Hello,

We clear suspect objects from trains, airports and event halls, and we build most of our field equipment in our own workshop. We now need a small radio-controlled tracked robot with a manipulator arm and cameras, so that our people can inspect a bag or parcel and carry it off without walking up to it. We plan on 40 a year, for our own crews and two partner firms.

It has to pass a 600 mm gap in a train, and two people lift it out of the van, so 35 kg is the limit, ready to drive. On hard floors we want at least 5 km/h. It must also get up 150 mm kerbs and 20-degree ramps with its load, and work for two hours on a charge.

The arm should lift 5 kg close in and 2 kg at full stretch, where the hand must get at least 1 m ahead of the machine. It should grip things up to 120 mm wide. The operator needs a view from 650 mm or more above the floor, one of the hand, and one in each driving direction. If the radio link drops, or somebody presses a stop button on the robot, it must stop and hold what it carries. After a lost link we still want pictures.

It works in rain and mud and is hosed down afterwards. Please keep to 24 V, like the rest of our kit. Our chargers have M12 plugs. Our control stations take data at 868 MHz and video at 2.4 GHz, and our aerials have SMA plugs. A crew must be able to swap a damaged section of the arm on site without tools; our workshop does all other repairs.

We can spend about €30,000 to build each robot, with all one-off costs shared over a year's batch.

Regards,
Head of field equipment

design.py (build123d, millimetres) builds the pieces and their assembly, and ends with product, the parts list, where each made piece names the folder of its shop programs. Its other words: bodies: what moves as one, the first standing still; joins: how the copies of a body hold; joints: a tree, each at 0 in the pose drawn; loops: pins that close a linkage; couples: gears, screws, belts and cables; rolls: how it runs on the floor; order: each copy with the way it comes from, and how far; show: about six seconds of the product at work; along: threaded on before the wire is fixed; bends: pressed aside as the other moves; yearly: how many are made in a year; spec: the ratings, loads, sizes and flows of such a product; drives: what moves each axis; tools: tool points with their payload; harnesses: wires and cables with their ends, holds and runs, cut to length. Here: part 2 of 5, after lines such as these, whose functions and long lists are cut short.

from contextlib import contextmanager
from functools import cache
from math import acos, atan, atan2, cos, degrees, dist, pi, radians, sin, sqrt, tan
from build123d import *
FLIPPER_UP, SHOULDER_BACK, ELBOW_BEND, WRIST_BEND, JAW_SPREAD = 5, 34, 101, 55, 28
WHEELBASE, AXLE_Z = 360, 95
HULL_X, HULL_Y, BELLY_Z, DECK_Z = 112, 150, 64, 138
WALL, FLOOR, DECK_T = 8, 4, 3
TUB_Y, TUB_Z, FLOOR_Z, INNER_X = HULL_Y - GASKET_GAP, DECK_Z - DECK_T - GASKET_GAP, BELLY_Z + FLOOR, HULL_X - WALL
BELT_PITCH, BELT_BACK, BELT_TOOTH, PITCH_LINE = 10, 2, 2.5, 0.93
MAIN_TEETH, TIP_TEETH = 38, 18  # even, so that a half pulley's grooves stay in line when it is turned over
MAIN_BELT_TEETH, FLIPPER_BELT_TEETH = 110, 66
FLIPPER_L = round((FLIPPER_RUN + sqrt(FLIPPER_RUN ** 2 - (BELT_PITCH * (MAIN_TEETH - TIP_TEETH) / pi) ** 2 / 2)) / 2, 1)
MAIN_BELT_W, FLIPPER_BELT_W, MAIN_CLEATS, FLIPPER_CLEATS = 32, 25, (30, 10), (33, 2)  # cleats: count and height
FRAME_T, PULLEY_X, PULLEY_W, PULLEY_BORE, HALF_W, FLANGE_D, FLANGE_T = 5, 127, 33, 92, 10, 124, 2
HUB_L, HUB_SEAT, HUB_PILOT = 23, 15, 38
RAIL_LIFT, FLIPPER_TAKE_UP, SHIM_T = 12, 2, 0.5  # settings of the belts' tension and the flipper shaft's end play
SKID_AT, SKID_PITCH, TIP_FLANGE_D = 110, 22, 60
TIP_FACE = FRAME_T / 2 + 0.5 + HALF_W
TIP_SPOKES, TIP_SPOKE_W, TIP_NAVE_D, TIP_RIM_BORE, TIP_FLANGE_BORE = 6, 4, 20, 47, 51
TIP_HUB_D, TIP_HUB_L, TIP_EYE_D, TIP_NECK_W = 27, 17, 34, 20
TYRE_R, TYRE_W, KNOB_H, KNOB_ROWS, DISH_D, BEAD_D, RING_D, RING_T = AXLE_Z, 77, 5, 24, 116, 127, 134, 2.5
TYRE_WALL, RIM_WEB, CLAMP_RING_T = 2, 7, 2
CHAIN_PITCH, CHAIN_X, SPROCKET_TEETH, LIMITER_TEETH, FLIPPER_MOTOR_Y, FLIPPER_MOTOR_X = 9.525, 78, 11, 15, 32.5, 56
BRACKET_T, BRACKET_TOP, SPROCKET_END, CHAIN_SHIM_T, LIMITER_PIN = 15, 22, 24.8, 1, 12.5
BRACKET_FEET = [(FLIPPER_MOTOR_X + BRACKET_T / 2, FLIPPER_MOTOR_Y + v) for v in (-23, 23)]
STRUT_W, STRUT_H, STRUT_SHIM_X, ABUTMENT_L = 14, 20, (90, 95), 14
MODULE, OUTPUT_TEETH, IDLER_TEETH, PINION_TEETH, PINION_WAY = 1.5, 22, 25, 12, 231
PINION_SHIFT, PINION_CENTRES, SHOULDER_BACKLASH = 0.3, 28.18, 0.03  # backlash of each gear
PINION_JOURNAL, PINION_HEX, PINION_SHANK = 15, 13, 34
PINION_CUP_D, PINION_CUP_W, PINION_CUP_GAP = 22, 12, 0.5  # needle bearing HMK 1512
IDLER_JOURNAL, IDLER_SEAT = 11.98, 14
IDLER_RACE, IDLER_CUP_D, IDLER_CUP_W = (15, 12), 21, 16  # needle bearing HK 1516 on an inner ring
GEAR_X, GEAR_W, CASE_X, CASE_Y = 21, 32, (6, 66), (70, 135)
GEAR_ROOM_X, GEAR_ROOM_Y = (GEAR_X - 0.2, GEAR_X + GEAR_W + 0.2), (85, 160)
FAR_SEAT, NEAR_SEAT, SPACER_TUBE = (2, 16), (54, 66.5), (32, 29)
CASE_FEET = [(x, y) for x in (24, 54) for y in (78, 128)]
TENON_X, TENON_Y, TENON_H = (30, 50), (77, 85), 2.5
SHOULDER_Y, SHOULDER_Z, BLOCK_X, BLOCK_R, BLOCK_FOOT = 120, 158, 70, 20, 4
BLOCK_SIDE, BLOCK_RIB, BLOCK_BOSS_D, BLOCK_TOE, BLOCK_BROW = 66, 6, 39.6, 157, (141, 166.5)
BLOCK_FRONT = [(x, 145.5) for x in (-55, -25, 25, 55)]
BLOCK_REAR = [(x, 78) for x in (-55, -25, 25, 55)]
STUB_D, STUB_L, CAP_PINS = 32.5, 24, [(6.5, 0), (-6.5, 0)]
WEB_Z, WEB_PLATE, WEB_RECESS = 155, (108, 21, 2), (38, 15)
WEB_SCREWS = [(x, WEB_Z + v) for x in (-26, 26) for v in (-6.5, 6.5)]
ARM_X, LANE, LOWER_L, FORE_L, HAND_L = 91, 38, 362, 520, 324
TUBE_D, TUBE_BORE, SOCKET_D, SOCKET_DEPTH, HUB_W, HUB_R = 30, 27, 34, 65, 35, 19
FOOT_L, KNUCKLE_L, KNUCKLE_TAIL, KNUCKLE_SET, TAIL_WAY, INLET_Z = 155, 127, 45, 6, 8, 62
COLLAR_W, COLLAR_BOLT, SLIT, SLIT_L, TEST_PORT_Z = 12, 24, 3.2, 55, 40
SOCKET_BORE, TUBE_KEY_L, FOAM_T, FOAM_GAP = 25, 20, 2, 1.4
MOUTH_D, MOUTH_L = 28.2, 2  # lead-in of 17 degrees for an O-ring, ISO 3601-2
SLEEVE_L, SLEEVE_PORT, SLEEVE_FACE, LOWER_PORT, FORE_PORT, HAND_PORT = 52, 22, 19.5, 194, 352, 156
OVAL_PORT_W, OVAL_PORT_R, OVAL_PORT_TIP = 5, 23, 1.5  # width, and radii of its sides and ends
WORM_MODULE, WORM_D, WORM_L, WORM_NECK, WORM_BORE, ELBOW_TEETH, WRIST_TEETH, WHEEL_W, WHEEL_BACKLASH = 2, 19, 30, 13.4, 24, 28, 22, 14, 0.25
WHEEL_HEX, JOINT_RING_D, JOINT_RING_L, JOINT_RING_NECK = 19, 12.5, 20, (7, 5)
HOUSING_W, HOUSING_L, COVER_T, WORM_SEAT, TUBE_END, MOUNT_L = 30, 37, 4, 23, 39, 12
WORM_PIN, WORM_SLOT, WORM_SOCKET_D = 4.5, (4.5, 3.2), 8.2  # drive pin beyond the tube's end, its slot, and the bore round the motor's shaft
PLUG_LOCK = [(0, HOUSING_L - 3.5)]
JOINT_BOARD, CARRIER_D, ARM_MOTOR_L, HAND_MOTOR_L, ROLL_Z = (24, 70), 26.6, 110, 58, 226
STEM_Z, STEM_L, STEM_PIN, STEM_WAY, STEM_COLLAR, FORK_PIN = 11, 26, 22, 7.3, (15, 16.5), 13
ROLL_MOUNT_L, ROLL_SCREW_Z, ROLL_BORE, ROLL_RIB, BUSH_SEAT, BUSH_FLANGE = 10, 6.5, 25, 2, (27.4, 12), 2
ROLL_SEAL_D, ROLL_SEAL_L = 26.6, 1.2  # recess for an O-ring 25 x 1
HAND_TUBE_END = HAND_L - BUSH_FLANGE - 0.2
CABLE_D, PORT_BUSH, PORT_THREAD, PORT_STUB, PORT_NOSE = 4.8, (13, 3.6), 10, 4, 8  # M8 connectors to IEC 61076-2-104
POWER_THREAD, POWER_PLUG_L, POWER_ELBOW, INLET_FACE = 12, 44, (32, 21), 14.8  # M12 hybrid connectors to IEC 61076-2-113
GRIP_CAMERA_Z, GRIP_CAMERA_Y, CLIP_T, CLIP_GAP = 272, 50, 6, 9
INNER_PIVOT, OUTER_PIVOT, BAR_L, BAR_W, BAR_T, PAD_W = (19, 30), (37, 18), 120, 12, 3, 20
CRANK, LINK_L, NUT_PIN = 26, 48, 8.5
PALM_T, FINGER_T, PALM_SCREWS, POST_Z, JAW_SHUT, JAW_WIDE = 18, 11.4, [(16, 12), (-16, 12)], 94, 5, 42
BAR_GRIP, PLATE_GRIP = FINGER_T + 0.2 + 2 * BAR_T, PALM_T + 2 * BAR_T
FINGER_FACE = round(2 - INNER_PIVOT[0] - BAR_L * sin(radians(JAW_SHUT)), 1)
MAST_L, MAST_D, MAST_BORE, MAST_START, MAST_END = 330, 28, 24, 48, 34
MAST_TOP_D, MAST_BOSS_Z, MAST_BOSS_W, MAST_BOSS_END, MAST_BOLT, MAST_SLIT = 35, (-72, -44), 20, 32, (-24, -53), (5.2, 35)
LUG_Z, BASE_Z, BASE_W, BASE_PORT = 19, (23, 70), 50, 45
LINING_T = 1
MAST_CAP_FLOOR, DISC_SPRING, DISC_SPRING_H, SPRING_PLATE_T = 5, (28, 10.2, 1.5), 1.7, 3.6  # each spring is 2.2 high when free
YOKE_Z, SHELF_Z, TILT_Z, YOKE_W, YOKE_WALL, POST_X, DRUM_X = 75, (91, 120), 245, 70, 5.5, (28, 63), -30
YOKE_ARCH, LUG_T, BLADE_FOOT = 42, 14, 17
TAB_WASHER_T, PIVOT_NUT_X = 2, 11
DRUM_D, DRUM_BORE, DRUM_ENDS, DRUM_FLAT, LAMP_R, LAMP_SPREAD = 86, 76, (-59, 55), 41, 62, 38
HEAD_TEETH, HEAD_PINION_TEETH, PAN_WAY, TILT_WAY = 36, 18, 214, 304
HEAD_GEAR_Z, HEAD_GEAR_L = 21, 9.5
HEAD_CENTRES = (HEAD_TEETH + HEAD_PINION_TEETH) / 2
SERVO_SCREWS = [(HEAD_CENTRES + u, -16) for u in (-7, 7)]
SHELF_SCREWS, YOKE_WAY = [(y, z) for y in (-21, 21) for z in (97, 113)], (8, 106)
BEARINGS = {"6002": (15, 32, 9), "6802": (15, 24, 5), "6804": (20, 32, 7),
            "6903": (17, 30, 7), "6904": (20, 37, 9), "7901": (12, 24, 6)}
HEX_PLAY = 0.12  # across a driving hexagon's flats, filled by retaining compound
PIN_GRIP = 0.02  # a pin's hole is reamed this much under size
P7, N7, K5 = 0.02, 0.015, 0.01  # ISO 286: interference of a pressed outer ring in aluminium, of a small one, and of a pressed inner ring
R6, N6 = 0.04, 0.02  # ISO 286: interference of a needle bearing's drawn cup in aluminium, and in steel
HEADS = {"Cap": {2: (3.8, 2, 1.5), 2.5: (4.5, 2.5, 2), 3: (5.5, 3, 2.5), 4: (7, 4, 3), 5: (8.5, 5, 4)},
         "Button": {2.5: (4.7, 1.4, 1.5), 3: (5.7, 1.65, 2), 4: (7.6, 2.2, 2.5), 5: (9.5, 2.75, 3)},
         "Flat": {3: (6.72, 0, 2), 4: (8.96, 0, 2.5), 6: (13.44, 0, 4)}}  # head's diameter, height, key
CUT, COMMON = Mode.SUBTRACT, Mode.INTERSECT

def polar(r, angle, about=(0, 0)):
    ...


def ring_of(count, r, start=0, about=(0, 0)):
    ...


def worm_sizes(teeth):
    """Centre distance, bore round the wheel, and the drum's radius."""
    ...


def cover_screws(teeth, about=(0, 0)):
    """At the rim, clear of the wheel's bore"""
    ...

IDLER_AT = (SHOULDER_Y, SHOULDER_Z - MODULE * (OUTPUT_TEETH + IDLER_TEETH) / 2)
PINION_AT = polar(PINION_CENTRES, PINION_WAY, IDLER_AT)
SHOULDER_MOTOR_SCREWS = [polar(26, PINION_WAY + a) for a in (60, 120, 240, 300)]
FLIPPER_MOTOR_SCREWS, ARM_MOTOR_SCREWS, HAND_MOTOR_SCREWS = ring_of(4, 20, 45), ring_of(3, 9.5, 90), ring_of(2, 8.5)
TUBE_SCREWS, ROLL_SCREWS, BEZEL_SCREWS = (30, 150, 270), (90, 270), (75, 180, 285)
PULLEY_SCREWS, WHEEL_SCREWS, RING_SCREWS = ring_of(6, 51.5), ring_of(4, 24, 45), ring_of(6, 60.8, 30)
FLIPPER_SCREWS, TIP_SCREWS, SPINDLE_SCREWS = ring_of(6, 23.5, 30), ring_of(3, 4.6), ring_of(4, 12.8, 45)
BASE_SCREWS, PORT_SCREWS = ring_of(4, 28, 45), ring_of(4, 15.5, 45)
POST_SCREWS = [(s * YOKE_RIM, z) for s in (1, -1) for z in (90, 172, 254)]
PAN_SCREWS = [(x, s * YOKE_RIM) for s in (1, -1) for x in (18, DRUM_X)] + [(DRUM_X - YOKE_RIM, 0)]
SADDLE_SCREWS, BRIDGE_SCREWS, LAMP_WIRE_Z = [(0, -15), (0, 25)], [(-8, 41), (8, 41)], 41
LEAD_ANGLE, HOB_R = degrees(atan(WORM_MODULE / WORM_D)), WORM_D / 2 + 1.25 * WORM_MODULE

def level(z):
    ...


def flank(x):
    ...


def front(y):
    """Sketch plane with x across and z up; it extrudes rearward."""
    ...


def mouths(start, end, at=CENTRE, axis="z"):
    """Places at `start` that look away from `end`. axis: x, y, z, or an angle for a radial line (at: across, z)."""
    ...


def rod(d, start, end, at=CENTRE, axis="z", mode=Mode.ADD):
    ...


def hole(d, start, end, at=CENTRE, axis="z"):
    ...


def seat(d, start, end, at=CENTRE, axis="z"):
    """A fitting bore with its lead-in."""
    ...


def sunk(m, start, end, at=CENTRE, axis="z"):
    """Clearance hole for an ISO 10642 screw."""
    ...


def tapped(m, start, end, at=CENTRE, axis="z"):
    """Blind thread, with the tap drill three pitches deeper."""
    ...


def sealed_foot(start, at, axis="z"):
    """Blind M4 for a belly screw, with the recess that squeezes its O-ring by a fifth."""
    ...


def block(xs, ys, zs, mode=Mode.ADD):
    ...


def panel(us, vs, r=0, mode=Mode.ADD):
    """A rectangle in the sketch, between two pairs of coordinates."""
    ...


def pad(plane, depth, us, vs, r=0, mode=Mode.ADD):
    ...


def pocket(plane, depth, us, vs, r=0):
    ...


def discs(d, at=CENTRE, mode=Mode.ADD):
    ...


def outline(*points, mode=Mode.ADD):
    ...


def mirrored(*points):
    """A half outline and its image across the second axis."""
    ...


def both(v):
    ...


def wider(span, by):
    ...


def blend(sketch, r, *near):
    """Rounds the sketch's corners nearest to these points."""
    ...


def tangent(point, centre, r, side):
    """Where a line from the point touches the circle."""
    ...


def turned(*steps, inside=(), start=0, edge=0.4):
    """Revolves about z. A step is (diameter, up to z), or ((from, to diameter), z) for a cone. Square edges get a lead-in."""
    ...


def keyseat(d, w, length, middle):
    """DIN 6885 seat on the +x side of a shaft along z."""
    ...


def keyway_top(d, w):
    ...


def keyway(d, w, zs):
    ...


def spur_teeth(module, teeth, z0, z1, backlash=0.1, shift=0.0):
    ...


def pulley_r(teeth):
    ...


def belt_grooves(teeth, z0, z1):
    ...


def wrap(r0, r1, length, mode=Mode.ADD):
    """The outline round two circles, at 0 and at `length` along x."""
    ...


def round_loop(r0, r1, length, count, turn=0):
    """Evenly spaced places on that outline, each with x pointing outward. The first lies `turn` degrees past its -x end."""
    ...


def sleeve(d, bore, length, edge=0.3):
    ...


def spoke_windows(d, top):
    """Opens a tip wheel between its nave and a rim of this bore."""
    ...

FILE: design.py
def make_tip_pulley():
    """One half of the spoked tip wheel; two are screwed together through the bearings in the flipper frame."""
    inner, shoulder = FRAME_T / 2 + 1, TIP_HUB_L / 2
    with BuildPart() as pulley:
        turned((BEARINGS["6802"][0], inner), (2 * pulley_r(TIP_TEETH), TIP_FACE), edge=0.3)
        for core, floor in ((BEARINGS["6802"][0], shoulder), (17.5, shoulder + 1)):  # room for the hub
            with BuildSketch(level(inner)):
                discs(TIP_RIM_BORE)
                discs(core, mode=CUT)
            extrude(amount=floor - inner, mode=CUT)
        spoke_windows(TIP_RIM_BORE, TIP_FACE)
        belt_grooves(TIP_TEETH, inner, TIP_FACE)
        hole(3.4, TIP_FACE, 0, TIP_SCREWS)
        hole(3, TIP_FACE, 0, [(-u, v) for u, v in TIP_SCREWS])
    return pulley.part


def make_tip_flange():
    with BuildPart() as flange:
        turned((TIP_FLANGE_D, FLANGE_T), edge=0)
        spoke_windows(TIP_FLANGE_BORE, FLANGE_T)
        sunk(3, FLANGE_T, 0, TIP_SCREWS)
    return flange.part


def cleated_belt(teeth, far_teeth, length, width, cleats, turn=0):
    """turn: how far its pulleys are turned from having a groove on the line of centres."""
    r0, r1 = pulley_r(MAIN_TEETH), pulley_r(far_teeth)
    line, (count, height) = (r0 + PITCH_LINE, r1 + PITCH_LINE, length), cleats
    tip, top = -PITCH_LINE - BELT_TOOTH, BELT_BACK - PITCH_LINE + height
    with BuildPart() as belt:
        with BuildSketch():
            wrap(r0 + BELT_BACK, r1 + BELT_BACK, length)
            wrap(r0, r1, length, CUT)
            with Locations(*round_loop(*line, teeth, turn)):
                outline((0, -2.9), (0, 2.9), (tip, 1.4), (tip, -1.4))
            with Locations(*round_loop(*line, count, turn)):
                outline((0.3, -2.5), (top, -1.3), (top, 1.3), (0.3, 2.5))
        extrude(amount=width / 2, both=True)
    return belt.part


def make_main_belt():
    return cleated_belt(MAIN_BELT_TEETH, MAIN_TEETH, WHEELBASE, MAIN_BELT_W, MAIN_CLEATS, FLIPPER_UP)


def make_flipper_belt():
    return cleated_belt(FLIPPER_BELT_TEETH, TIP_TEETH, FLIPPER_L, FLIPPER_BELT_W, FLIPPER_CLEATS)


def make_rim():
    face, web = TYRE_W - RING_T, HUB_SEAT - 4
    with BuildPart() as rim:
        turned((RING_D, RING_T), (BEAD_D, 12), (BEAD_D - 5, face - 11), (BEAD_D, face), inside=[(DISH_D, web), (HUB_PILOT, web + RIM_WEB), (DISH_D, face)])
        hole(5.5, web + RIM_WEB, web, WHEEL_SCREWS)
        hole(20, web + RIM_WEB, web, ring_of(8, 43, 22.5))
        tapped(2.5, face, face - 6.5, RING_SCREWS)
    return rim.part


def make_clamp_ring():
    """Spreads the wheel screws' force over the nylon"""
    with BuildPart() as ring:
        turned((60, CLAMP_RING_T), inside=[(HUB_PILOT + 0.5, CLAMP_RING_T)], edge=0)
        hole(5.5, CLAMP_RING_T, 0, WHEEL_SCREWS)
    return ring.part


def make_bead_ring():
    with BuildPart() as ring:
        turned((RING_D, RING_T), inside=[(DISH_D - 1, RING_T)], edge=0)
        hole(2.8, RING_T, 0, RING_SCREWS)
    return ring.part


def tyre_body(inset=0.0, crown=TYRE_R - KNOB_H, bore=BEAD_D, mode=Mode.ADD):
    """Revolves the tyre's section, `inset` inside its skin."""
    bead, side, top = TYRE_W / 2 - RING_T - inset, TYRE_W / 2 - inset, crown - inset
    with BuildSketch(Plane.XZ) as section:
        half = [(bore / 2, bead), (RING_D / 2 + 1, bead), (RING_D / 2 + 5, side), (top - 2, side), (top, 14)]
        outline(*half, *[(r, -z) for r, z in half[::-1]])
        blend(section, 13 - inset, (top - 2, side), (top - 2, -side))
    revolve(section.sketch, Axis.Z, mode=mode)


@cache
def tyre_skin():
    knobs = [(0, TYRE_R - KNOB_H, 0, 0)] + [(0, 89.2, s * 21, s * 6) for s in (1, -1)]
    knobs += [(0.5, TYRE_R - KNOB_H, s * 10, 0) for s in (1, -1)] + [(0.5, 87.3, s * 30.5, s * 24) for s in (1, -1)]
    with BuildPart() as knob:
        for x, size in ((-2, (15, 11)), (KNOB_H, (9, 8.5))):
            with BuildSketch(flank(x)):
                Rectangle(*size)
        loft(ruled=True)
    with BuildPart() as skin:
        tyre_body()
        with Locations(*[Rot(0, 0, (k + row) * 360 / KNOB_ROWS) * Pos(r, 0, z) * Rot(0, -lean, 0) for k in range(KNOB_ROWS) for row, r, z, lean in knobs]):
            add(knob.part)
    return skin.part


def make_tyre():
    with BuildPart() as tyre:
        add(tyre_skin())
        tyre_body(TYRE_WALL, bore=DISH_D, mode=CUT)
    return tyre.part


def make_tyre_foam():
    with BuildPart() as foam:
        tyre_body(TYRE_WALL + 0.1)
    return foam.part


# ---------------------------------------------------------------- flipper and shoulder drives

def make_motor_bracket():
    """Its bush takes the chain's pull off the gearhead. It butts on both sides of the chain: its edge on the gearcase, its strut on the tub"""
    edge = CASE_Y[0] - CHAIN_SHIM_T - FLIPPER_MOTOR_Y
    with BuildPart() as bracket:
        with BuildSketch() as shape:
            panel((-28, edge), (FLOOR_Z - AXLE_Z, BRACKET_TOP))
            blend(shape, 14, (-28, BRACKET_TOP))
        extrude(amount=BRACKET_T)
        block((edge - STRUT_W, edge), both(STRUT_H / 2), (BRACKET_T, STRUT_SHIM_X[1] - FLIPPER_MOTOR_X))  # between the chain's two runs
        seat(28, 0, BRACKET_T)
        sunk(4, BRACKET_T, 0, FLIPPER_MOTOR_SCREWS)
        sealed_foot(FLOOR_Z - AXLE_Z, [(y - FLIPPER_MOTOR_Y, x - FLIPPER_MOTOR_X) for x, y in BRACKET_FEET], "y")
    return bracket.part


def make_gearcase():
    top, (left, right) = DECK_Z - DECK_T - SHIM_T, CASE_X
    bolts = [(PINION_AT[0] + u, PINION_AT[1] + v) for u, v in SHOULDER_MOTOR_SCREWS]
    with BuildPart() as case:
        block(CASE_X, CASE_Y, (FLOOR_Z, top))
        for plane, depth in ((level(85), 60), (front(85), -60)):
            pocket(plane, depth, GEAR_ROOM_X, GEAR_ROOM_Y, 7.2)
        seat(32, left, left + 2.4, [PINION_AT], "x")
        for mouth in (left + 2.4, right):
            seat(PINION_CUP_D - R6, mouth, GEAR_X, [PINION_AT], "x")
        seat(IDLER_SEAT, right, GEAR_X, [IDLER_AT], "x")
        hole(IDLER_JOURNAL + 0.02, GEAR_X, left, [IDLER_AT], "x")
        hole(5.5, right, left, bolts, "x")
        hole(9.5, right, right - HEADS["Cap"][5][1], bolts, "x")
        pad(level(top), SHIM_T + DECK_T + TENON_H, TENON_X, wider(TENON_Y, -0.03), 3.5)  # takes the teeth's force back from the shoulder block
        sealed_foot(FLOOR_Z, CASE_FEET)
        tapped(4, top, top - 9, BLOCK_REAR[2:])
    return case.part


def make_shoulder_pinion():
    """Cut on its own shaft, which runs in a needle bearing on each side; the gearhead gives it torque only"""
    journal = PINION_CUP_W + PINION_CUP_GAP
    with BuildPart() as pinion:
        hexagon(PINION_HEX - HEX_PLAY, -PINION_SHANK, -journal)
        rod(PINION_CUP_D, -journal, GEAR_W + journal)
        with BuildPart(mode=COMMON):
            turned((PINION_JOURNAL - 0.4, -journal), (PINION_JOURNAL, GEAR_W + journal), start=-PINION_SHANK)
        spur_teeth(MODULE, PINION_TEETH, 0, GEAR_W, SHOULDER_BACKLASH, PINION_SHIFT)
    return pinion.part


def make_shoulder_idler():
    with BuildPart() as idler:
        spur_teeth(MODULE, IDLER_TEETH, 0, GEAR_W, SHOULDER_BACKLASH)
        seat(IDLER_CUP_D - N6, GEAR_W, 0)
    return idler.part


def make_idler_axle():
    """Pressed into the gearcase up to its collar"""
    with BuildPart() as pin:
        turned((IDLER_JOURNAL, GEAR_ROOM_X[1] + 0.2), (IDLER_SEAT + 0.03, CASE_X[1]), (17, CASE_X[1] + 2), start=CASE_X[0] + 0.5)
    return pin.part


def make_shoulder_shaft():
    start, end = FAR_SEAT[0] + 0.3, ARM_X + HUB_W / 2 - 0.5
    with BuildPart() as shaft:
        turned((20 + K5, FAR_SEAT[1]), (24, GEAR_X), (28, NEAR_SEAT[0]), (25 + K5, NEAR_SEAT[1]), (19.98, end), start=start)
        spur_teeth(MODULE, OUTPUT_TEETH, GEAR_X, GEAR_X + GEAR_W, SHOULDER_BACKLASH)
        keyseat(20, 6, 28, ARM_X)
        tapped(6, end, end - 14)
        tapped(6, start, start + 14)
    return shaft.part


def make_shoulder_block():
    """A low bar: its crown lies as close round the shoulder's gear and bearings as their wall allows."""
    axis, foot, top = [(SHOULDER_Y, SHOULDER_Z)], DECK_Z + BLOCK_FOOT, SHOULDER_Z + BLOCK_R
    back, web = SHOULDER_Y - BLOCK_R, BLOCK_BROW[0]
    with BuildPart() as body:
        with BuildSketch(flank(-BLOCK_SIDE)):
            with BuildLine():
                touch = tangent(BLOCK_BROW, axis[0], BLOCK_R, 1)
                Polyline((back, SHOULDER_Z), (back, foot), (CASE_Y[0], foot), (CASE_Y[0], DECK_Z), (BLOCK_TOE, DECK_Z), (BLOCK_TOE, foot), BLOCK_BROW, touch)
                ThreePointArc(touch, (SHOULDER_Y, top), (back, SHOULDER_Z))
            make_face()
        extrude(amount=2 * BLOCK_SIDE, dir=(1, 0, 0))
        rod(BLOCK_BOSS_D, *both(BLOCK_X), axis, "x")
        pocket(level(foot), 40, both(BLOCK_SIDE - BLOCK_RIB), (web, 180), 5.5)
        seat(37 - R6, BLOCK_X, NEAR_SEAT[0], axis, "x")
        hole(36.6, BLOCK_X, GEAR_X - 2.5, axis, "x")
        hole(29, GEAR_X, FAR_SEAT[1], axis, "x")
        hole(32 - P7, *FAR_SEAT, axis, "x")
        seat(STUB_D, -BLOCK_X, FAR_SEAT[0], axis, "x")
        hole(3, top, SHOULDER_Z, [(0, SHOULDER_Y)])  # opened for the leak test
        pocket(level(DECK_Z), 12, (GEAR_X - 2, GEAR_X + GEAR_W + 1), (SHOULDER_Y - 17, SHOULDER_Y + 17), 3.5)
        pocket(level(DECK_Z), TENON_H + 0.2, wider(TENON_X, 0.5), TENON_Y, 3.5)
        hole(4.5, foot, DECK_Z, BLOCK_FRONT + BLOCK_REAR)
        hole(3, web, SHOULDER_Y + 8, WEB_SCREWS, "y")
        hole(5.5, back, SHOULDER_Y, [(12 - BLOCK_X, SHOULDER_Z)], "y")
    return body.part


def make_web_plate():
    """The cover between the shoulder block's ribs."""
    w, h, t = WEB_PLATE
    with BuildPart() as plate:
        with BuildSketch():
            RectangleRounded(w, h, 2)
            SlotOverall(*WEB_RECESS, mode=CUT)
        extrude(amount=t)
        hole(3.4, t, 0, [(x, z - WEB_Z) for x, z in WEB_SCREWS])
    return plate.part


def make_bearing_spacer():
    """Between the mast stub and the shoulder's ball bearings, which so hold the shaft both ways"""
    return sleeve(*SPACER_TUBE, FAR_SEAT[0] + BLOCK_X - STUB_L - 0.2, 0)


def make_shoulder_ring():
    length = ARM_X - HUB_W / 2 - NEAR_SEAT[1]
    with BuildPart() as ring:
        turned((25, length - 3), (40, length), inside=[(20.05, length)])
    return ring.part


def make_mast_stub():
    flange, end = ARM_X - HUB_W / 2 - LINING_T - BLOCK_X, ARM_X + HUB_W / 2 - BLOCK_X
    with BuildPart() as stub:
        turned((STUB_D - 0.02, 0), (40, flange), (19.95, end), start=-STUB_L)
        tapped(6, end, end - 14)
        tapped(5, STUB_D / 2, 3, [(0, -12)], 270)
        hole(3 - PIN_GRIP, end, end - 7, CAP_PINS)
    return stub.part


def cap_holes(depth):
    for a in range(0, 360, 60):
        hole(3.5, HUB_R, HUB_R - depth, [(0, 4.5)], a)


def make_foot_cap():
    with BuildPart() as cap:
        turned((2 * HUB_R, 9), edge=1)
        sunk(6, 9, 0)
        cap_holes(4)
    return cap.part


def make_mast_cap():
    rim = MAST_CAP_FLOOR + 2 * DISC_SPRING_H + SPRING_PLATE_T
    with BuildPart() as cap:
        turned((2 * HUB_R, rim), inside=[(6.6, MAST_CAP_FLOOR), (DISC_SPRING[0] + 0.6, rim)], edge=0.6)
        hole(3.2, 0, 3.5, CAP_PINS)
        cap_holes(3)
    return cap.part


def make_spring_plate():
    d, bore, _ = DISC_SPRING
    end = 1 - 2 * DISC_SPRING_H
    with BuildPart() as plate:
        turned((bore - 0.2, 0), (d + 0.2, SPRING_PLATE_T), start=end, edge=0.2)
        sunk(6, SPRING_PLATE_T, end)
    return plate.part


# ---------------------------------------------------------------- arm

def socket_slit(end):
    with BuildSketch(front(0)) as slit:
        with Locations((0, end)):
            SlotOverall(2 * SLIT_L, SLIT, rotation=90)
    extrude(slit.sketch, SOCKET_D, mode=CUT)


def foot_hub(length):
    """Trims a turned foot to its hub."""
    with BuildSketch(flank(-HUB_W / 2)) as side:
        discs(2 * HUB_R)
        panel(both(HUB_R), (0, length))
    extrude(side.sketch, HUB_W, mode=COMMON)
    seat(20, -HUB_W / 2, HUB_W / 2, axis="x")


def make_arm_foot():
    with BuildPart() as foot:
        turned((54, 14), ((54, SOCKET_D), 42), (SOCKET_D, FOOT_L),
               inside=[(0, 36), (SOCKET_BORE - 1, FOOT_L - SOCKET_DEPTH - FOAM_GAP), (TUBE_D + 0.1, FOOT_L)], start=-HUB_R - 1)
        foot_hub(FOOT_L)
        block(both(HUB_W / 2), both(3), (0, keyway_top(20, 6)), CUT)
        socket_slit(FOOT_L)
        hole(16.5, SOCKET_D / 2, INLET_FACE, [(0, INLET_Z)], 180)
        hole(POWER_THREAD, INLET_FACE, 0, [(0, INLET_Z)], 180)  # M12 x 1
    return foot.part


def make_knuckle():
    """Root of forearm and hand: keyed and cross-bolted to the joint's shaft, with the cable's way in at its tail."""
    hinge, half = (-KNUCKLE_SET, 0), HUB_W / 2
    with BuildPart() as knuckle:
        turned((TUBE_D, -28), ((TUBE_D, 54), -12), (54, 12), ((54, SOCKET_D), 28), (SOCKET_D, KNUCKLE_L),
               inside=[(0, 16), (SOCKET_BORE, KNUCKLE_L - SOCKET_DEPTH - FOAM_GAP), (TUBE_D + 0.1, KNUCKLE_L)], start=-KNUCKLE_TAIL)
        with BuildSketch(flank(-half)):
            panel(both(half), (-KNUCKLE_TAIL, KNUCKLE_L))
            with BuildLine():
                low, high = tangent((-half, -30), hinge, HUB_R, -1), tangent((-half, 30), hinge, HUB_R, 1)
                Polyline(low, (-half, -30), (-half, 30), high)
                ThreePointArc(high, (hinge[0] - HUB_R, 0), low)
            make_face()
        extrude(amount=HUB_W, mode=COMMON)
        for s in (1, -1):
            seat(17, s * half, 0, [hinge], "x")
        block(both(half), (hinge[0] - 2.5, hinge[0] + 2.5), (0, keyway_top(17, 5)), CUT)
        socket_slit(KNUCKLE_L)
        hole(9, hinge[0] - HUB_R, hinge[0] - HUB_R + 0.6, axis="y")
        hole(5, hinge[0] - HUB_R, hinge[0], axis="y")
        hole(3, half, -half, [(0, TEST_PORT_Z)], "x")  # opened for the leak test
        hole(8, -KNUCKLE_TAIL, 8 - KNUCKLE_TAIL, [(0, TAIL_WAY)])  # M8 x 1
        hole(7, -KNUCKLE_TAIL, 21, [(0, TAIL_WAY)])
    return knuckle.part


def pinch_ring(sketch, d, ear_w, ear_end, r=3.5):
    """A ring's outline with a pair of ears on its -y side."""
    discs(d)
    panel(both(ear_w / 2), (-ear_end, 0), 2)
    blend(sketch, r, *[(u, -sqrt(d * d - ear_w * ear_w) / 2) for u in both(ear_w / 2)])


def make_collar():
    bolt = [(-COLLAR_BOLT, 0)]
    with BuildPart() as collar:
        with BuildSketch() as shape:
            pinch_ring(shape, SOCKET_D + 6, 16, COLLAR_BOLT + 6, 1.6)
        extrude(amount=COLLAR_W / 2, both=True)
        seat(SOCKET_D, COLLAR_W / 2, -COLLAR_W / 2)
        block(both(SLIT / 2), (-40, 0), both(COLLAR_W), CUT)
        hole(5.5, 9, -9, bolt, "x")
    return collar.part


def link_tube(socket_end, end, port, port_way, screw_z, screw_ways, screw_d, bores=None, mouth=MOUTH_L, oval=False):
    """Its key runs down the socket's slit: that clocks the link, and the slit's end sets the squeeze of the gasket."""
    start = socket_end - SOCKET_DEPTH
    with BuildPart() as tube:
        turned((TUBE_D, end), inside=[((MOUTH_D, TUBE_BORE), start + mouth), *(bores or [(TUBE_BORE, end)])], start=start, edge=0)
        with BuildSketch(front(0)):
            with Locations((0, socket_end - SLIT_L + TUBE_KEY_L / 2)):
                SlotOverall(TUBE_KEY_L, 3, rotation=90)
        extrude(amount=TUBE_D, mode=CUT)
        if oval:
            with BuildSketch(Plane(mouths(TUBE_D / 2, 0, [(0, port)], port_way)[0])) as lens:
                discs(2 * OVAL_PORT_R, [(OVAL_PORT_R - OVAL_PORT_W / 2, 0)])
                mirror(about=Plane.YZ, mode=COMMON)
                fillet(lens.vertices(), OVAL_PORT_TIP)
            extrude(amount=-TUBE_D / 2, mode=CUT)
        else:
            hole(9, TUBE_D / 2, 0, [(0, port)], port_way)
        for a in screw_ways:
            hole(screw_d, TUBE_D / 2, 0, [(0, screw_z)], a)
    return tube.part


def make_lower_tube():
    """Its wires' port lies where the arm's load bends it most, so it is a slim oval along the tube, under the sleeve"""
    return link_tube(FOOT_L, LOWER_L - TUBE_END, LOWER_PORT, 90, LOWER_L - TUBE_END - MOUNT_L / 2, TUBE_SCREWS, 4.2, oval=True)


def make_fore_tube():
    mouth = (MOUTH_D - TUBE_BORE) / 2  # too long for the lathe, so its lead-in is countersunk
    return link_tube(KNUCKLE_L, FORE_L - TUBE_END, FORE_PORT, 0, FORE_L - TUBE_END - MOUNT_L / 2, TUBE_SCREWS, 4.2, mouth=mouth)

def make_hand_tube():
    """It slides over the board's O-ring with its far end first, so that mouth and the step behind it are coned too."""
    d, floor = BUSH_SEAT[0], HAND_TUBE_END - BUSH_SEAT[1] - 0.5
    bores = [(TUBE_BORE, floor - 0.7), ((TUBE_BORE, d), floor), (d, HAND_TUBE_END - 1.4), ((d, MOUTH_D), HAND_TUBE_END)]
    return link_tube(KNUCKLE_L, HAND_TUBE_END, HAND_PORT, 90, ROLL_Z + ROLL_SCREW_Z, ROLL_SCREWS, 3.2, bores)


def make_socket_gasket():
    """Under the tube's end; rain that enters the slit runs out of it again"""
    return sleeve(TUBE_D, SOCKET_BORE, FOAM_T, 0)


def make_plug_sleeve():
    with BuildPart() as body:
        turned((37, 9), (SOCKET_D, SLEEVE_L - 9), (37, SLEEVE_L), edge=0.6)
        rod(PORT_BUSH[0] + 3, 0, SLEEVE_FACE, [(0, SLEEVE_PORT)], "x")
        seat(TUBE_D + 0.2, SLEEVE_L, 0)
        hole(PORT_BUSH[0] + 0.2, SLEEVE_FACE, SLEEVE_FACE - PORT_BUSH[1], [(0, SLEEVE_PORT)], "x")
        hole(PORT_THREAD + 0.5, SLEEVE_FACE, 0, [(0, SLEEVE_PORT)], "x")
    return body.part


def make_socket_bush():
    """Takes the socket or gland before it is wired, and then goes into the sleeve without turning"""
    with BuildPart() as bush:
        turned(PORT_BUSH)
        hole(PORT_THREAD, PORT_BUSH[1], 0)  # M10 x 0.5
    return bush.part


def make_board_carrier():
    """An O-ring in its groove holds it in the tube, and lets it be pushed out"""
    w, length = JOINT_BOARD
    with BuildPart() as carrier:
        turned((CARRIER_D, -1.5), (TUBE_BORE - 3.2, 1), (CARRIER_D, length + 2), inside=[(w - 2.6, 2), (w - 1.6, length + 2)], start=-2.5)
        block(both(w / 2 + 0.1), both(0.95), (2, length + 2), CUT)
        for s in (1, -1):
            pocket(front(s * 5), -s * 10, both(7), (12, length - 10), 4)
    return carrier.part


def worm_housing(teeth, out):
    """The worm lies along z, in line with the tube; the output leaves toward `out` along x."""
    centres, room, r = worm_sizes(teeth)
    wheel, half = (centres, 0), HOUSING_W / 2
    with BuildPart() as housing:
        with BuildSketch(flank(-half)):
            with BuildLine():
                low, high = tangent((half + 6, -HOUSING_L), wheel, r, 1), tangent((half - 1, HOUSING_L), wheel, r, -1)
                Polyline(high, (half - 1, HOUSING_L), (-half, HOUSING_L), (-half, -HOUSING_L), (half + 6, -HOUSING_L), low)
                ThreePointArc(low, (centres + r, 0), high)
            make_face()
        extrude(amount=HOUSING_W, dir=(1, 0, 0))
        fillet(housing.edges().filter_by(Axis.Z).group_by(Axis.Y)[0], half - 3)
        rod(TUBE_D + 5, -HOUSING_L, -TUBE_END - 24)
        rod(2 * r - 2, out * half, out * (half + COVER_T), [wheel], "x")
        seat(room, -out * half, out * 7.5, [wheel], "x")
        seat(30 - P7, out * 7.5, out * half, [wheel], "x")
        seat(25, out * (half + COVER_T), 0, [wheel], "x")
        hole(WORM_BORE, HOUSING_L, -TUBE_END)
        hole(WORM_BORE + 1, HOUSING_L, WORM_SEAT + 7)  # M25 x 1
        hole(3, -half, 0, PLUG_LOCK, "y")
        seat(TUBE_D + 0.05, -TUBE_END - 24, -TUBE_END)
        tapped(2, -out * half, -out * (half - 7), cover_screws(teeth, wheel), "x")
        for a in TUBE_SCREWS:
            hole(4.2, TUBE_D / 2 + 2.5, 0, [(0, -TUBE_END - MOUNT_L / 2)], a)
    return housing.part


def make_elbow_housing():
    return worm_housing(ELBOW_TEETH, 1)


def make_wrist_housing():
    return worm_housing(WRIST_TEETH, -1)


def worm_cover(teeth):
    _, room, r = worm_sizes(teeth)
    with BuildPart() as cover:
        turned((36, -2), (room - 0.04, 0), (2 * r, COVER_T), inside=[(30 - P7, 0), (25, COVER_T)], start=-7.5)
        hole(2.3, COVER_T, 0, cover_screws(teeth))
        hole(4.1, COVER_T, 2, cover_screws(teeth))
    return cover.part


def make_elbow_cover():
    return worm_cover(ELBOW_TEETH)


def make_wrist_cover():
    return worm_cover(WRIST_TEETH)


def throat_section(z):
    """The teeth that the worm hob leaves this far from the wheel's middle: rise of the root, pressure angle, thickness on the pitch circle."""
    pitch_r, side = WORM_D / 2, abs(z) / (WORM_D / 2 + WORM_MODULE / 2)
    slope = tan(radians(20))
    gain = slope * (pitch_r * sqrt(1 - side ** 2) + abs(z) * side - pitch_r)
    return HOB_R - sqrt(HOB_R ** 2 - z ** 2), atan(slope * sqrt(1 - side ** 2)), pi * WORM_MODULE / 2 + 2 * gain - WHEEL_BACKLASH


def tooth_gap(teeth, z):
    """The gap next to the tooth on +x, at this height."""
    (rise, pressure, thick), pitch_r = throat_section(z), WORM_MODULE * teeth / 2
    root_r, past_r = pitch_r - 1.25 * WORM_MODULE + rise, pitch_r + min(1.3 * WORM_MODULE + 1.5 * rise, 1.65 * WORM_MODULE)
    middle = 180 / teeth + degrees(z * tan(radians(LEAD_ANGLE)) / pitch_r)

    def half(r):
        roll = [tan(a) - a for a in (pressure, acos(min(1, pitch_r * cos(pressure) / r)))]
        return 180 / teeth - degrees(thick / (2 * pitch_r) + roll[0] - roll[1])
    radii = [root_r + (past_r - root_r) * k / 5 for k in range(6)]
    left, right = ([(*polar(r, middle + s * half(r)), z) for r in radii] for s in (1, -1))
    mouth = Edge.make_three_point_arc(left[-1], (*polar(past_r + 1, middle), z), right[-1])
    return Face(Wire([Edge.make_spline(left), mouth, Edge.make_spline(right[::-1]), Edge.make_line(right[0], left[0])]))


def worm_wheel(teeth):
    """Throated: its teeth wrap the worm and touch it along lines"""
    (centres, room, _), half = worm_sizes(teeth), WHEEL_W / 2
    with BuildPart() as gap:
        loft([tooth_gap(teeth, (half + 0.2) * k / 3) for k in range(-3, 4)])
    with BuildPart() as wheel:
        turned((24, -half), (room - 1, half), (24, half + 1), start=-half - 1)
        Torus(centres, WORM_D / 2 - WORM_MODULE, mode=CUT)
        with PolarLocations(0, teeth):
            add(gap.part, mode=CUT)
        hexagon(WHEEL_HEX, *both(half + 1), CUT)
    return wheel.part


def make_elbow_wheel():
    return worm_wheel(ELBOW_TEETH)


def make_wrist_wheel():
    return worm_wheel(WRIST_TEETH)


def make_worm():
    """Its slot slides on the pin in the motor's shaft, so its own bearings take the thrust and the gearhead torque only"""
    lead, root, past = pi * WORM_MODULE, WORM_D / 2 - 1.25 * WORM_MODULE, WORM_D / 2 + 1.3 * WORM_MODULE
    wide = [lead / 4 + (r - WORM_D / 2) * tan(radians(20)) for r in (root, past)]
    with BuildPart() as groove:
        with BuildLine():
            Helix(lead, lead, WORM_D / 2)
        with BuildSketch(Plane.XZ):
            outline((root, -wide[0]), (past, -wide[1]), (past, wide[1]), (root, wide[0]))
        sweep(is_frenet=True)
    with BuildPart() as worm:
        crest, neck, half = WORM_D + 2 * WORM_MODULE, WORM_NECK, WORM_L / 2
        full = half - (crest - neck) / 2  # the ends are coned, so the thread has no feather edge
        turned((12 + K5, -WORM_SEAT), (14.6, 1.5 - WORM_SEAT), (neck, -half), ((neck, crest), -full), (crest, full), ((crest, neck), half),
               (neck, WORM_SEAT - 1.5), (14.6, WORM_SEAT), (11.98, WORM_SEAT + 5.8), start=0.5 - TUBE_END, edge=0.3)
        for k in range(-3, 3):
            add(Pos(0, 0, k * lead) * groove.part, mode=CUT)
        hole(WORM_SOCKET_D, 0.5 - TUBE_END, 11 - TUBE_END)
        with BuildSketch(flank(0)):
            with Locations((0, WORM_PIN - TUBE_END)):
                SlotOverall(*WORM_SLOT, rotation=90)
        extrude(amount=neck / 2, both=True, mode=CUT)
    return worm.part


def make_worm_plug():
    """Sets the end play of the worm's bearings. M25 x 1."""
    with BuildPart() as plug:
        turned((WORM_BORE - 0.5, 2.5), (WORM_BORE + 1, 10), inside=[(WORM_BORE - 5, 1.5), (0, 10)], edge=0.3)
        hole(3.2, 10, 6, ring_of(2, 6.5))
    return plug.part


def make_worm_spacer():
    with BuildPart() as spacer:
        turned((WORM_BORE - 0.1, TUBE_END - WORM_SEAT - 6), inside=[(WORM_BORE - 4, TUBE_END - WORM_SEAT - 6)], edge=0.3)
        hole(3.5, *both(WORM_BORE / 2), [(0, WORM_PIN)], "x")
    return spacer.part


def make_motor_mount():
    with BuildPart() as mount:
        turned((TUBE_BORE - 0.25, MOUNT_L), inside=[(12, MOUNT_L)])
        hole(2.8, MOUNT_L, 0, ARM_MOTOR_SCREWS)
        hole(4.8, MOUNT_L, 6, ARM_MOTOR_SCREWS)
        for a in TUBE_SCREWS:
            hole(4, TUBE_BORE / 2, 0, [(0, MOUNT_L / 2)], a)
    return mount.part


def make_joint_shaft():
    start, end, hub = -HOUSING_W / 2, LANE + HUB_W / 2, WHEEL_W / 2 + 1
    with BuildPart() as shaft:
        hexagon(WHEEL_HEX - HEX_PLAY, -hub, hub)
        hole(17, -hub, hub)
        turned((17, 19.5), (16.98, end), inside=[(JOINT_RING_D, start + JOINT_RING_L), (8, end)], start=start, edge=0.6)
        keyseat(17, 5, 28, LANE)
        hole(5.1, 9, 0, [(0, LANE)], 90)  # takes the end of the knuckle's cross bolt
    return shaft.part


# ---------------------------------------------------------------- hand and gripper

def make_roll_bush():
    """A light press fit in the hand tube's mouth; the roll sleeve pushes it out when the gripper is drawn. A greased O-ring in its flange seals the shank"""
    with BuildPart() as bush:
        turned((BUSH_SEAT[0] + P7, 0), (TUBE_D - 0.6, BUSH_FLANGE),
               inside=[(ROLL_BORE + 0.02, BUSH_FLANGE - ROLL_SEAL_L), (ROLL_SEAL_D, BUSH_FLANGE)], start=-BUSH_SEAT[1], edge=0.2)
    return bush.part


def make_roll_sleeve():
    """Rear bearing of the roll axis, screwed to the tube. Its rib lies between the stem's collar and the gripper body, and takes pull and push"""
    rib, end = STEM_Z + STEM_COLLAR[1], STEM_Z + STEM_L + 5
    with BuildPart() as body:
        turned((TUBE_BORE - 0.25, end), inside=[(ROLL_BORE, rib + 0.05), (22.6, rib + ROLL_RIB - 0.05), (ROLL_BORE, end)], start=2, edge=0.2)
        hole(3.1, *both(TUBE_D / 2), [(0, ROLL_SCREW_Z)], "y")
        hole(3.1, *both(TUBE_D / 2), [(0, STEM_Z + STEM_PIN)], "x")
    return body.part


def make_roll_mount():
    with BuildPart() as mount:
        turned((ROLL_BORE - 0.05, ROLL_MOUNT_L), inside=[(10, ROLL_MOUNT_L)])
        hole(2.3, ROLL_MOUNT_L, 0, HAND_MOTOR_SCREWS)
        hole(4.1, ROLL_MOUNT_L, 3, HAND_MOTOR_SCREWS)
        hole(7, ROLL_MOUNT_L, 0, [polar(ROLL_BORE / 2 - 0.4, 225)])
        for a in ROLL_SCREWS:
            hole(3, ROLL_BORE / 2, 0, [(0, ROLL_SCREW_Z)], a)
    return mount.part


def make_roll_stem():
    """Its fork slides on the pin in the motor's shaft, so the motor takes torque only"""
    with BuildPart() as stem:
        turned((10, STEM_COLLAR[0]), (ROLL_BORE - 0.2, STEM_COLLAR[1]), (22.17, STEM_L), inside=[(6.1, 8), (0, STEM_L)], edge=0.2)
        block(both(6), both(1.3), (0, 4), CUT)
        hole(2.5, 12, -12, [(0, STEM_PIN)], "x")
        hole(4.5, STEM_L, STEM_COLLAR[0], [(0, STEM_WAY)])
    return stem.part


def make_gripper_body():
    with BuildPart() as body:
        turned((ROLL_BORE - 0.05, 0), (TUBE_D, 4.5), (44, 20), inside=[(22.2, 2), (0, 20)], start=ROLL_Z + STEM_Z + STEM_COLLAR[1] + ROLL_RIB - HAND_L)
        hole(10.5, 20, 2)
        hole(2.5, 13, -13, [(0, ROLL_Z + STEM_Z + STEM_PIN - HAND_L)], "x")
        for s in (1, -1):
            block(both(30), (s * PALM_T / 2, s * 30), (4, 20), CUT)
        hole(2.3, 20, 2, HAND_MOTOR_SCREWS)
        hole(4.1, 20, 5, HAND_MOTOR_SCREWS)
        hole(4, PALM_T / 2, -PALM_T / 2, PALM_SCREWS, "y")
    return body.part


def make_gripper_plate():
    with BuildPart() as plate:
        with BuildSketch() as shape:
            half = [(24, 4.5), (43.5, 12), (42, 27), (21, 42), (14, 70), (12, POST_Z + 7)]
            outline(*mirrored(*half))
            blend(shape, 8, *mirrored(*half[:3], half[5]))
            blend(shape, 22, *mirrored(*half[3:5]))
        extrude(amount=BAR_T)
        hole(4 - PIN_GRIP, BAR_T, 0, mirrored(INNER_PIVOT, OUTER_PIVOT))
        hole(4.5, BAR_T, 0, PALM_SCREWS)
        hole(3.4, BAR_T, 0, [(0, POST_Z)])
    return plate.part


def finger_bar(pins, slots):
    with BuildPart() as bar:
        with BuildSketch():
            with Locations((BAR_L / 2, 0)):
                SlotCenterToCenter(BAR_L, BAR_W)
            for a, b in slots:
                with Locations(((a + b) / 2, 0)):
                    SlotOverall(b - a, 5, mode=CUT)
        extrude(amount=BAR_T)
        hole(4.03, BAR_T, 0)
        hole(4 - PIN_GRIP, BAR_T, 0, [(u, 0) for u in pins])
    return bar.part


def make_inner_bar():
    return finger_bar([BAR_L], [(12, 56), (64, 108)])


def make_outer_bar():
    return finger_bar([CRANK, BAR_L], [(36, 69), (75, 108)])


def make_drive_link():
    """Full thickness between the outer bars, thin where it enters the nut."""
    with BuildPart() as link:
        with BuildSketch():
            with Locations((LINK_L / 2, 0)):
                SlotCenterToCenter(LINK_L, 8)
        extrude(amount=2.4, both=True)
        rod(8, -FINGER_T / 2, FINGER_T / 2)
        hole(4.03, FINGER_T / 2, -FINGER_T / 2, [(0, 0), (LINK_L, 0)])
    return link.part


def make_grip_nut():
    with BuildPart() as nut:
        block(both(13), both(FINGER_T / 2), both(6))
        block(both(6), both(PALM_T / 2 - 0.1), both(6))
        for s in (1, -1):
            block((s * 4.2, s * 13), both(2.5), both(6), CUT)
        hole(6, 6, -6)
        hole(4 - PIN_GRIP, FINGER_T / 2, -FINGER_T / 2, ring_of(2, NUT_PIN), "y")
    return nut.part


def make_finger():
    """Origin at the inner bar's pin; x outward, y forward."""
    outer = (OUTER_PIVOT[0] - INNER_PIVOT[0], OUTER_PIVOT[1] - INNER_PIVOT[1])
    face = FINGER_FACE
    with BuildPart() as finger:
        with BuildSketch() as shape:
            outline((face, 8), (-6, -6), (outer[0] + 2, outer[1] - 9), (outer[0] + 10, outer[1] + 3), (face + 4, 52), (face + 4, 56), (face, 56))
            blend(shape, 5, (-6, -6), (outer[0] + 2, outer[1] - 9), (outer[0] + 10, outer[1] + 3))
            blend(shape, 8, (face + 4, 52))
        extrude(amount=FINGER_T / 2, both=True)
        block((face, face + 4), (8, 56), both(PAD_W / 2))
        hole(4.03, 6, -6, [(0, 0), outer])
        hole(12, 6, -6, [(-11, 17)])
    return finger.part


def make_finger_pad():
    with BuildPart() as rubber:
        pad(level(0), 2, both(24), both(PAD_W / 2), 2)
    return rubber.part


def headed_pin(grip):
    with BuildPart() as pin:
        turned((4, -grip - 0.9), (3.2, -grip - 0.2), (4, 0), (8, 1.6), start=-grip - 2.1, edge=0.3)  # groove to DIN 6799
    return pin.part


def make_plate_pin():
    return headed_pin(PLATE_GRIP)


def make_bar_pin():
    return headed_pin(BAR_GRIP)


def make_spindle_post():
    with BuildPart() as post:
        turned((10, PALM_T / 2), start=-PALM_T / 2, edge=0.3)
        hole(3, PALM_T / 2, -PALM_T / 2)
        hole(4.2, 5, -5, axis="y")
    return post.part


def make_camera_clip():
    with BuildPart() as clip:
        with BuildSketch() as shape:
            pinch_ring(shape, TUBE_D + 5, 12, 25, 1.6)
            panel(both(7), (0, 25.5), 2)
            blend(shape, 1.6, (7, 16), (-7, 16))
        extrude(amount=CLIP_T)
        seat(TUBE_D, CLIP_T, 0)
        block(both(SLIT / 2), (-30, 0), (0, CLIP_T), CUT)
        hole(3.4, CLIP_T, 0, [(0, 21)])
        hole(3.2, 7, 0, [(-21.5, CLIP_T / 2)], "x")
        hole(3, -7, 0, [(-21.5, CLIP_T / 2)], "x")
    return clip.part


# ---------------------------------------------------------------- mast and head

def make_mast_foot():
    with BuildPart() as foot:
        turned((54, 10), ((54, MAST_D + 1), 36), (MAST_D + 1, MAST_START), (MAST_BORE - 0.1, MAST_START + 35),
               inside=[(0, 22), (18, MAST_START + 35)], start=-HUB_R - 1)
        foot_hub(MAST_START + 35)
    return foot.part


def make_mast_tube():
    return sleeve(MAST_D, MAST_BORE, MAST_L - MAST_END - MAST_START, 0)


def make_mast_top():
    """Its slit boss, under the clamp lever, pinches the mast tube."""
    (bottom, brow), cheek = MAST_BOSS_Z, MAST_BOSS_W / 2
    with BuildPart() as top:
        with BuildSketch(Plane((0, 0, bottom), (0, -1, 0), (0, 0, 1))) as shape:
            pinch_ring(shape, MAST_TOP_D, MAST_BOSS_W, MAST_BOSS_END + 2)
        extrude(amount=brow - bottom)
        with BuildSketch(front(0)) as side:
            corners = (-MAST_BOSS_END, brow), (-MAST_BOSS_END, bottom + 14)
            outline((20, brow), *corners, (-MAST_TOP_D / 2 - 1, bottom), (20, bottom))
            blend(side, 7, *corners)
        extrude(amount=20, both=True, mode=COMMON)
        rod(MAST_TOP_D, brow, 15)
        with BuildSketch(flank(-20)):
            panel(both(20), (-BLADE_FOOT, 20))
            with Locations((0, -20)):
                SlotCenterToCenter(40, 28, rotation=90, mode=CUT)
        extrude(amount=40, mode=CUT)
        block((-20, 0), both(20), (-BLADE_FOOT, 20), CUT)
        seat(MAST_D, bottom, -MAST_END)
        with BuildSketch(flank(0)):
            with Locations((0, bottom)):
                SlotOverall(2 * MAST_SLIT[1], MAST_SLIT[0], rotation=90)
        extrude(amount=-MAST_BOSS_END, mode=CUT)
        hole(5.5, -cheek, 0, [MAST_BOLT], "y")
        hole(5, cheek, 0, [MAST_BOLT], "y")
        hole(6.1, 0, 18, axis="x")
        pocket(flank(PIVOT_NUT_X), 10, both(5.1), both(7), 3.5)  # holds the nut by its flats
    return top.part


def make_tab_washer():
    with BuildPart() as washer:
        with BuildSketch():
            discs(24)
            panel(both(10), (0.1 - BLADE_FOOT, 0), 1)
        extrude(amount=TAB_WASHER_T)
        hole(6.3, TAB_WASHER_T, 0)
    return washer.part


def make_head_lug():
    with BuildPart() as lug:
        pad(level(LUG_Z), BASE_Z[0] - LUG_Z, both(BASE_W / 2), both(BASE_W / 2), 4)
        with BuildSketch(flank(-LUG_T)):
            discs(28)
            panel(both(14), (0, LUG_Z))
        extrude(amount=LUG_T - LINING_T)
        hole(6.1, -LUG_T, 0, axis="x")
        hole(3.4, LUG_Z, BASE_Z[0], BASE_SCREWS)
    return lug.part


def make_pan_base():
    low, high = BASE_Z
    with BuildPart() as base:
        pad(level(low), high - low, both(BASE_W / 2), both(BASE_W / 2), 4)
        hole(43, low, high - 5)
        seat(14, high, high - 5)
        hole(3, high, high - 5, SPINDLE_SCREWS)
        tapped(3, low, low + 7.5, BASE_SCREWS)
        hole(12, BASE_W / 2, 0, [(0, BASE_PORT)], "x")
        hole(2.5, BASE_W / 2, 10, [(u, BASE_PORT + v) for u, v in PORT_SCREWS], "x")
    return base.part


def make_socket_plate():
    with BuildPart() as plate:
        pad(level(0), 3, both(15.5), both(15.5), 3)
        hole(PORT_THREAD, 3, 0)  # M10 x 0.5
        hole(2.8, 3, 0, PORT_SCREWS)
    return plate.part


def make_head_spindle():
    groove = HEAD_GEAR_Z + HEAD_GEAR_L
    with BuildPart() as spindle:
        turned((13.96, 0), (35, 4), (18, 5), (15, HEAD_GEAR_Z), (14.98, groove - 0.1), (14.3, groove + 1), (14.98, groove + 2.5),
               inside=[(9, groove + 2.5)], start=-2, edge=0.3)
        keyseat(15, 3, 8, HEAD_GEAR_Z + 4.5)
        sunk(3, 4, 0, SPINDLE_SCREWS)
    return spindle.part


def make_head_gear():
    with BuildPart() as gear:
        turned((19.5, 2), (24, HEAD_GEAR_L), edge=0.3)
        spur_teeth(1, HEAD_TEETH, 0.5, 4.5)
        seat(15, 0, HEAD_GEAR_L)
        keyway(15, 3, (0, HEAD_GEAR_L))
    return gear.part


def make_head_pinion():
    with BuildPart() as pinion:
        turned((13, 9), edge=0.3)
        spur_teeth(1, HEAD_PINION_TEETH, 0, 4)
        seat(5, 9, 0)
        hole(3, 6.5, 0, [(0, 6.5)], 0)
    return pinion.part


def head_drive_seat(plane):
    """Two bearing seats below the plane, and the gearmotor's pedestal on it."""
    with BuildSketch(plane) as pedestal:
        with Locations((HEAD_CENTRES, SERVO_SCREWS[0][1])):
            SlotOverall(21, 7)
    extrude(pedestal.sketch, 10)
    with Locations(plane):
        tapped(2.5, 10, 4, SERVO_SCREWS)
        seat(24 - P7, 0, -5)
        seat(24 - P7, -16, -11)
        hole(21.5, 0, -16)


def yoke_outline(far, inset=0.0):
    """Arched toward -x, and straight along +x up to `far`."""
    centre = YOKE_ARCH - YOKE_W / 2
    discs(2 * (YOKE_ARCH - inset), [(centre, 0)])
    panel((centre, far), both(YOKE_W / 2))
    panel((-YOKE_W, far), both(YOKE_W / 2 - inset), mode=COMMON)


PAN_DRIVE = Plane((0, 0, SHELF_Z[0]), polar(1, PAN_WAY), (0, 0, 1))
TILT_DRIVE = Plane((POST_X[0] + 4, 0, TILT_Z), (0, *polar(1, TILT_WAY)), (1, 0, 0))


def make_pan_plate():
    with BuildPart() as plate:
        with BuildSketch(Plane((DRUM_X, 0, SHELF_Z[0]))):
            yoke_outline(POST_X[0] - DRUM_X)
        extrude(amount=-3)
        with BuildSketch(level(YOKE_Z)):
            yoke_outline(POST_X[0], 7)
        extrude(amount=SHELF_Z[0] - YOKE_Z)
        head_drive_seat(PAN_DRIVE)
        hole(2.8, SHELF_Z[0], SHELF_Z[0] - 3, PAN_SCREWS)
    return plate.part


def make_shelf():
    low, high = SHELF_Z
    length = POST_X[0] - DRUM_X
    with BuildPart() as shelf:
        with BuildSketch(Plane((DRUM_X, 0, low))):
            yoke_outline(length)
        extrude(amount=high - low)
        with BuildSketch(Plane((DRUM_X, 0, low))) as room:
            yoke_outline(length - 7, YOKE_WALL)
            blend(room, 6, *[(u, v) for u in (length, -15) for v in both(30)])
        extrude(amount=high - low - 2, mode=CUT)
        tapped(2.5, low, low + 6.5, PAN_SCREWS)
        hole(3, POST_X[0], POST_X[0] - 7, SHELF_SCREWS, "x")
        hole(16, POST_X[0], POST_X[0] - 7, [YOKE_WAY], "x")
    return shelf.part


def make_post():
    inner, outer = POST_X
    down = Plane((outer, 0, TILT_Z), (0, 0, -1), (1, 0, 0))
    with BuildPart() as post:
        with BuildSketch(down):
            yoke_outline(TILT_Z - YOKE_Z)
        extrude(amount=inner - outer)
        with BuildSketch(down) as room:
            yoke_outline(TILT_Z - YOKE_Z - 3, YOKE_WALL)
            blend(room, 6, *[(u, v) for u in (TILT_Z, -15) for v in both(30)])
        extrude(amount=inner + 4 - outer, mode=CUT)
        rod(38, inner, inner - 12, [(0, TILT_Z)], "x")
        head_drive_seat(TILT_DRIVE)
        tapped(2.5, outer, outer - 7, POST_SCREWS, "x")
        sunk(3, inner + 4, inner, SHELF_SCREWS, "x")
        hole(16, inner + 4, inner, [YOKE_WAY], "x")
    return post.part


def make_post_cover():
    with BuildPart() as cover:
        with BuildSketch(Plane((0, TILT_Z, 0), (0, -1, 0), (0, 0, 1))):
            yoke_outline(TILT_Z - YOKE_Z)
        extrude(amount=2)
        hole(2.8, 2, 0, POST_SCREWS)
    return cover.part


def make_head_drum():
    """The camera looks along z; x is up, and the spindle's flat faces +y."""
    rear, mouth = DRUM_ENDS
    with BuildPart() as drum:
        turned((DRUM_D, mouth), inside=[(DRUM_BORE, mouth)], start=rear)
        block(both(30), (DRUM_FLAT, DRUM_D), both(19), CUT)
        seat(14, DRUM_FLAT, 30, axis="y")
        hole(3, DRUM_FLAT, 30, SPINDLE_SCREWS, "y")
        hole(3.4, -DRUM_D / 2, 0, SADDLE_SCREWS, "x")
        hole(3, DRUM_D / 2, 0, BRIDGE_SCREWS, "x")
        for a in both(LAMP_SPREAD):
            hole(4.5, DRUM_D / 2, 0, [(0, LAMP_WIRE_Z)], a)
        for a in BEZEL_SCREWS:
            hole(2.8, DRUM_D / 2, 0, [(0, mouth - 3.5)], a)
    return drum.part


def make_drum_cap():
    with BuildPart() as cap:
        turned((DRUM_BORE - 0.06, 0), (DRUM_D, 1), ((DRUM_D, DRUM_D - 4), 3), inside=[(DRUM_BORE - 4, 1), (0, 3)], start=-6)
    return cap.part


def make_head_bezel():
    with BuildPart() as bezel:
        turned((DRUM_BORE - 0.06, 0), (DRUM_D, 5), ((DRUM_D, DRUM_D - 5), 8), inside=[(67, 3.5), (74, 8)], start=-7)
        for a in BEZEL_SCREWS:
            hole(2.5, DRUM_BORE / 2, 0, [(0, -3.5)], a)
    return bezel.part


def make_camera_saddle():
    with BuildPart() as saddle:
        with BuildSketch(level(-25)):
            discs(DRUM_BORE)
            panel((-DRUM_D, -22), both(14), mode=COMMON)
        extrude(amount=60)
        hole(3.6, -DRUM_D / 2, 0, SADDLE_SCREWS, "x")
    return saddle.part


def make_lamp_bridge():
    lamps = [polar(LAMP_R, a) for a in both(LAMP_SPREAD)]
    with BuildPart() as bridge:
        with BuildSketch(level(LAMP_WIRE_Z - 7)) as shape:
            panel((28, 48), both(lamps[1][1]))
            discs(35, lamps)
            blend(shape, 3.5, (48, 21), (48, -21), (31, 38), (31, -38))
            discs(DRUM_D, mode=CUT)
        extrude(amount=20)
        seat(30, LAMP_WIRE_Z + 13, LAMP_WIRE_Z - 7, lamps)
        hole(3.4, 48, 30, BRIDGE_SCREWS, "x")
        for a in both(LAMP_SPREAD):
            hole(4.5, 30, LAMP_R, [(0, LAMP_WIRE_Z)], a)
    return bridge.part


def make_lamp_barrel():
    with BuildPart() as barrel:
        turned((29.94, 0), (35, 13), inside=[(0, -44), (24, 0), (28, 13)], start=-48, edge=0.8)
        hole(4.5, 15, 0, [(0, -13)], 180)
    return barrel.part


# ---------------------------------------------------------------- bought parts

def hexagon(across, z0, z1, mode=Mode.ADD):
    with BuildSketch(level(z0)) as shape:
        RegularPolygon(across / 2, 6, major_radius=False)
    extrude(shape.sketch, z1 - z0, mode=mode)


def make_screw(kind, m, length):
    d, h, key = HEADS[kind][m]
    steps = {"Cap": [(m, 0), (d, h)], "Button": [(m, 0), (d, 0.2 * h), ((d, 0.55 * d), h)], "Flat": [(m, (m - d) / 2), ((m, d), 0)]}[kind]
    with BuildPart() as screw:
        turned(*steps, start=-length, edge=0)
        hexagon(key, h - 0.4 * m, h, CUT)
    return screw.part


def make_set_screw(m, length):
    with BuildPart() as screw:
        rod(m, 0, -length)
        hexagon(m / 2, -1.5, 0, CUT)
    return screw.part


def hex_nut(m, across, h, insert=0.0):
    with BuildPart() as nut:
        hexagon(across, 0, h)
        if insert:
            rod(across - 0.4, h, h + insert)
        hole(m, h + insert, 0)
    return nut.part


def make_lock_nut():
    return hex_nut(4, 7, 3.2, 1.8)


def make_collar_nut():
    return hex_nut(5, 8, 4.7, 1.5)


def make_pivot_nut():
    return hex_nut(6, 10, 5.2)


def make_bearing(code, ring):
    bore, d, w = BEARINGS[code]
    race = bore + 0.32 * (d - bore)
    collar = [(race, 1.5), (race + 3, w - 1.5)] if code == "7901" else []
    groove = [(size + 0.1, z + play) for (size, z), play in zip(collar, both(0.05))]
    with BuildPart() as part:
        if ring == "inner":
            turned(*collar, (race, w), inside=[(bore, w)], edge=0)
        else:
            turned((d, w), inside=[(d + bore - race, 0.3), *groove, (race + 0.1, w - 0.3), (d + bore - race, w)], edge=0)
    return part.part


def make_needle_cup():
    return sleeve(37, 30.03, 12, 0)


def make_needle_race():
    return sleeve(30, 25, NEAR_SEAT[1] - NEAR_SEAT[0])
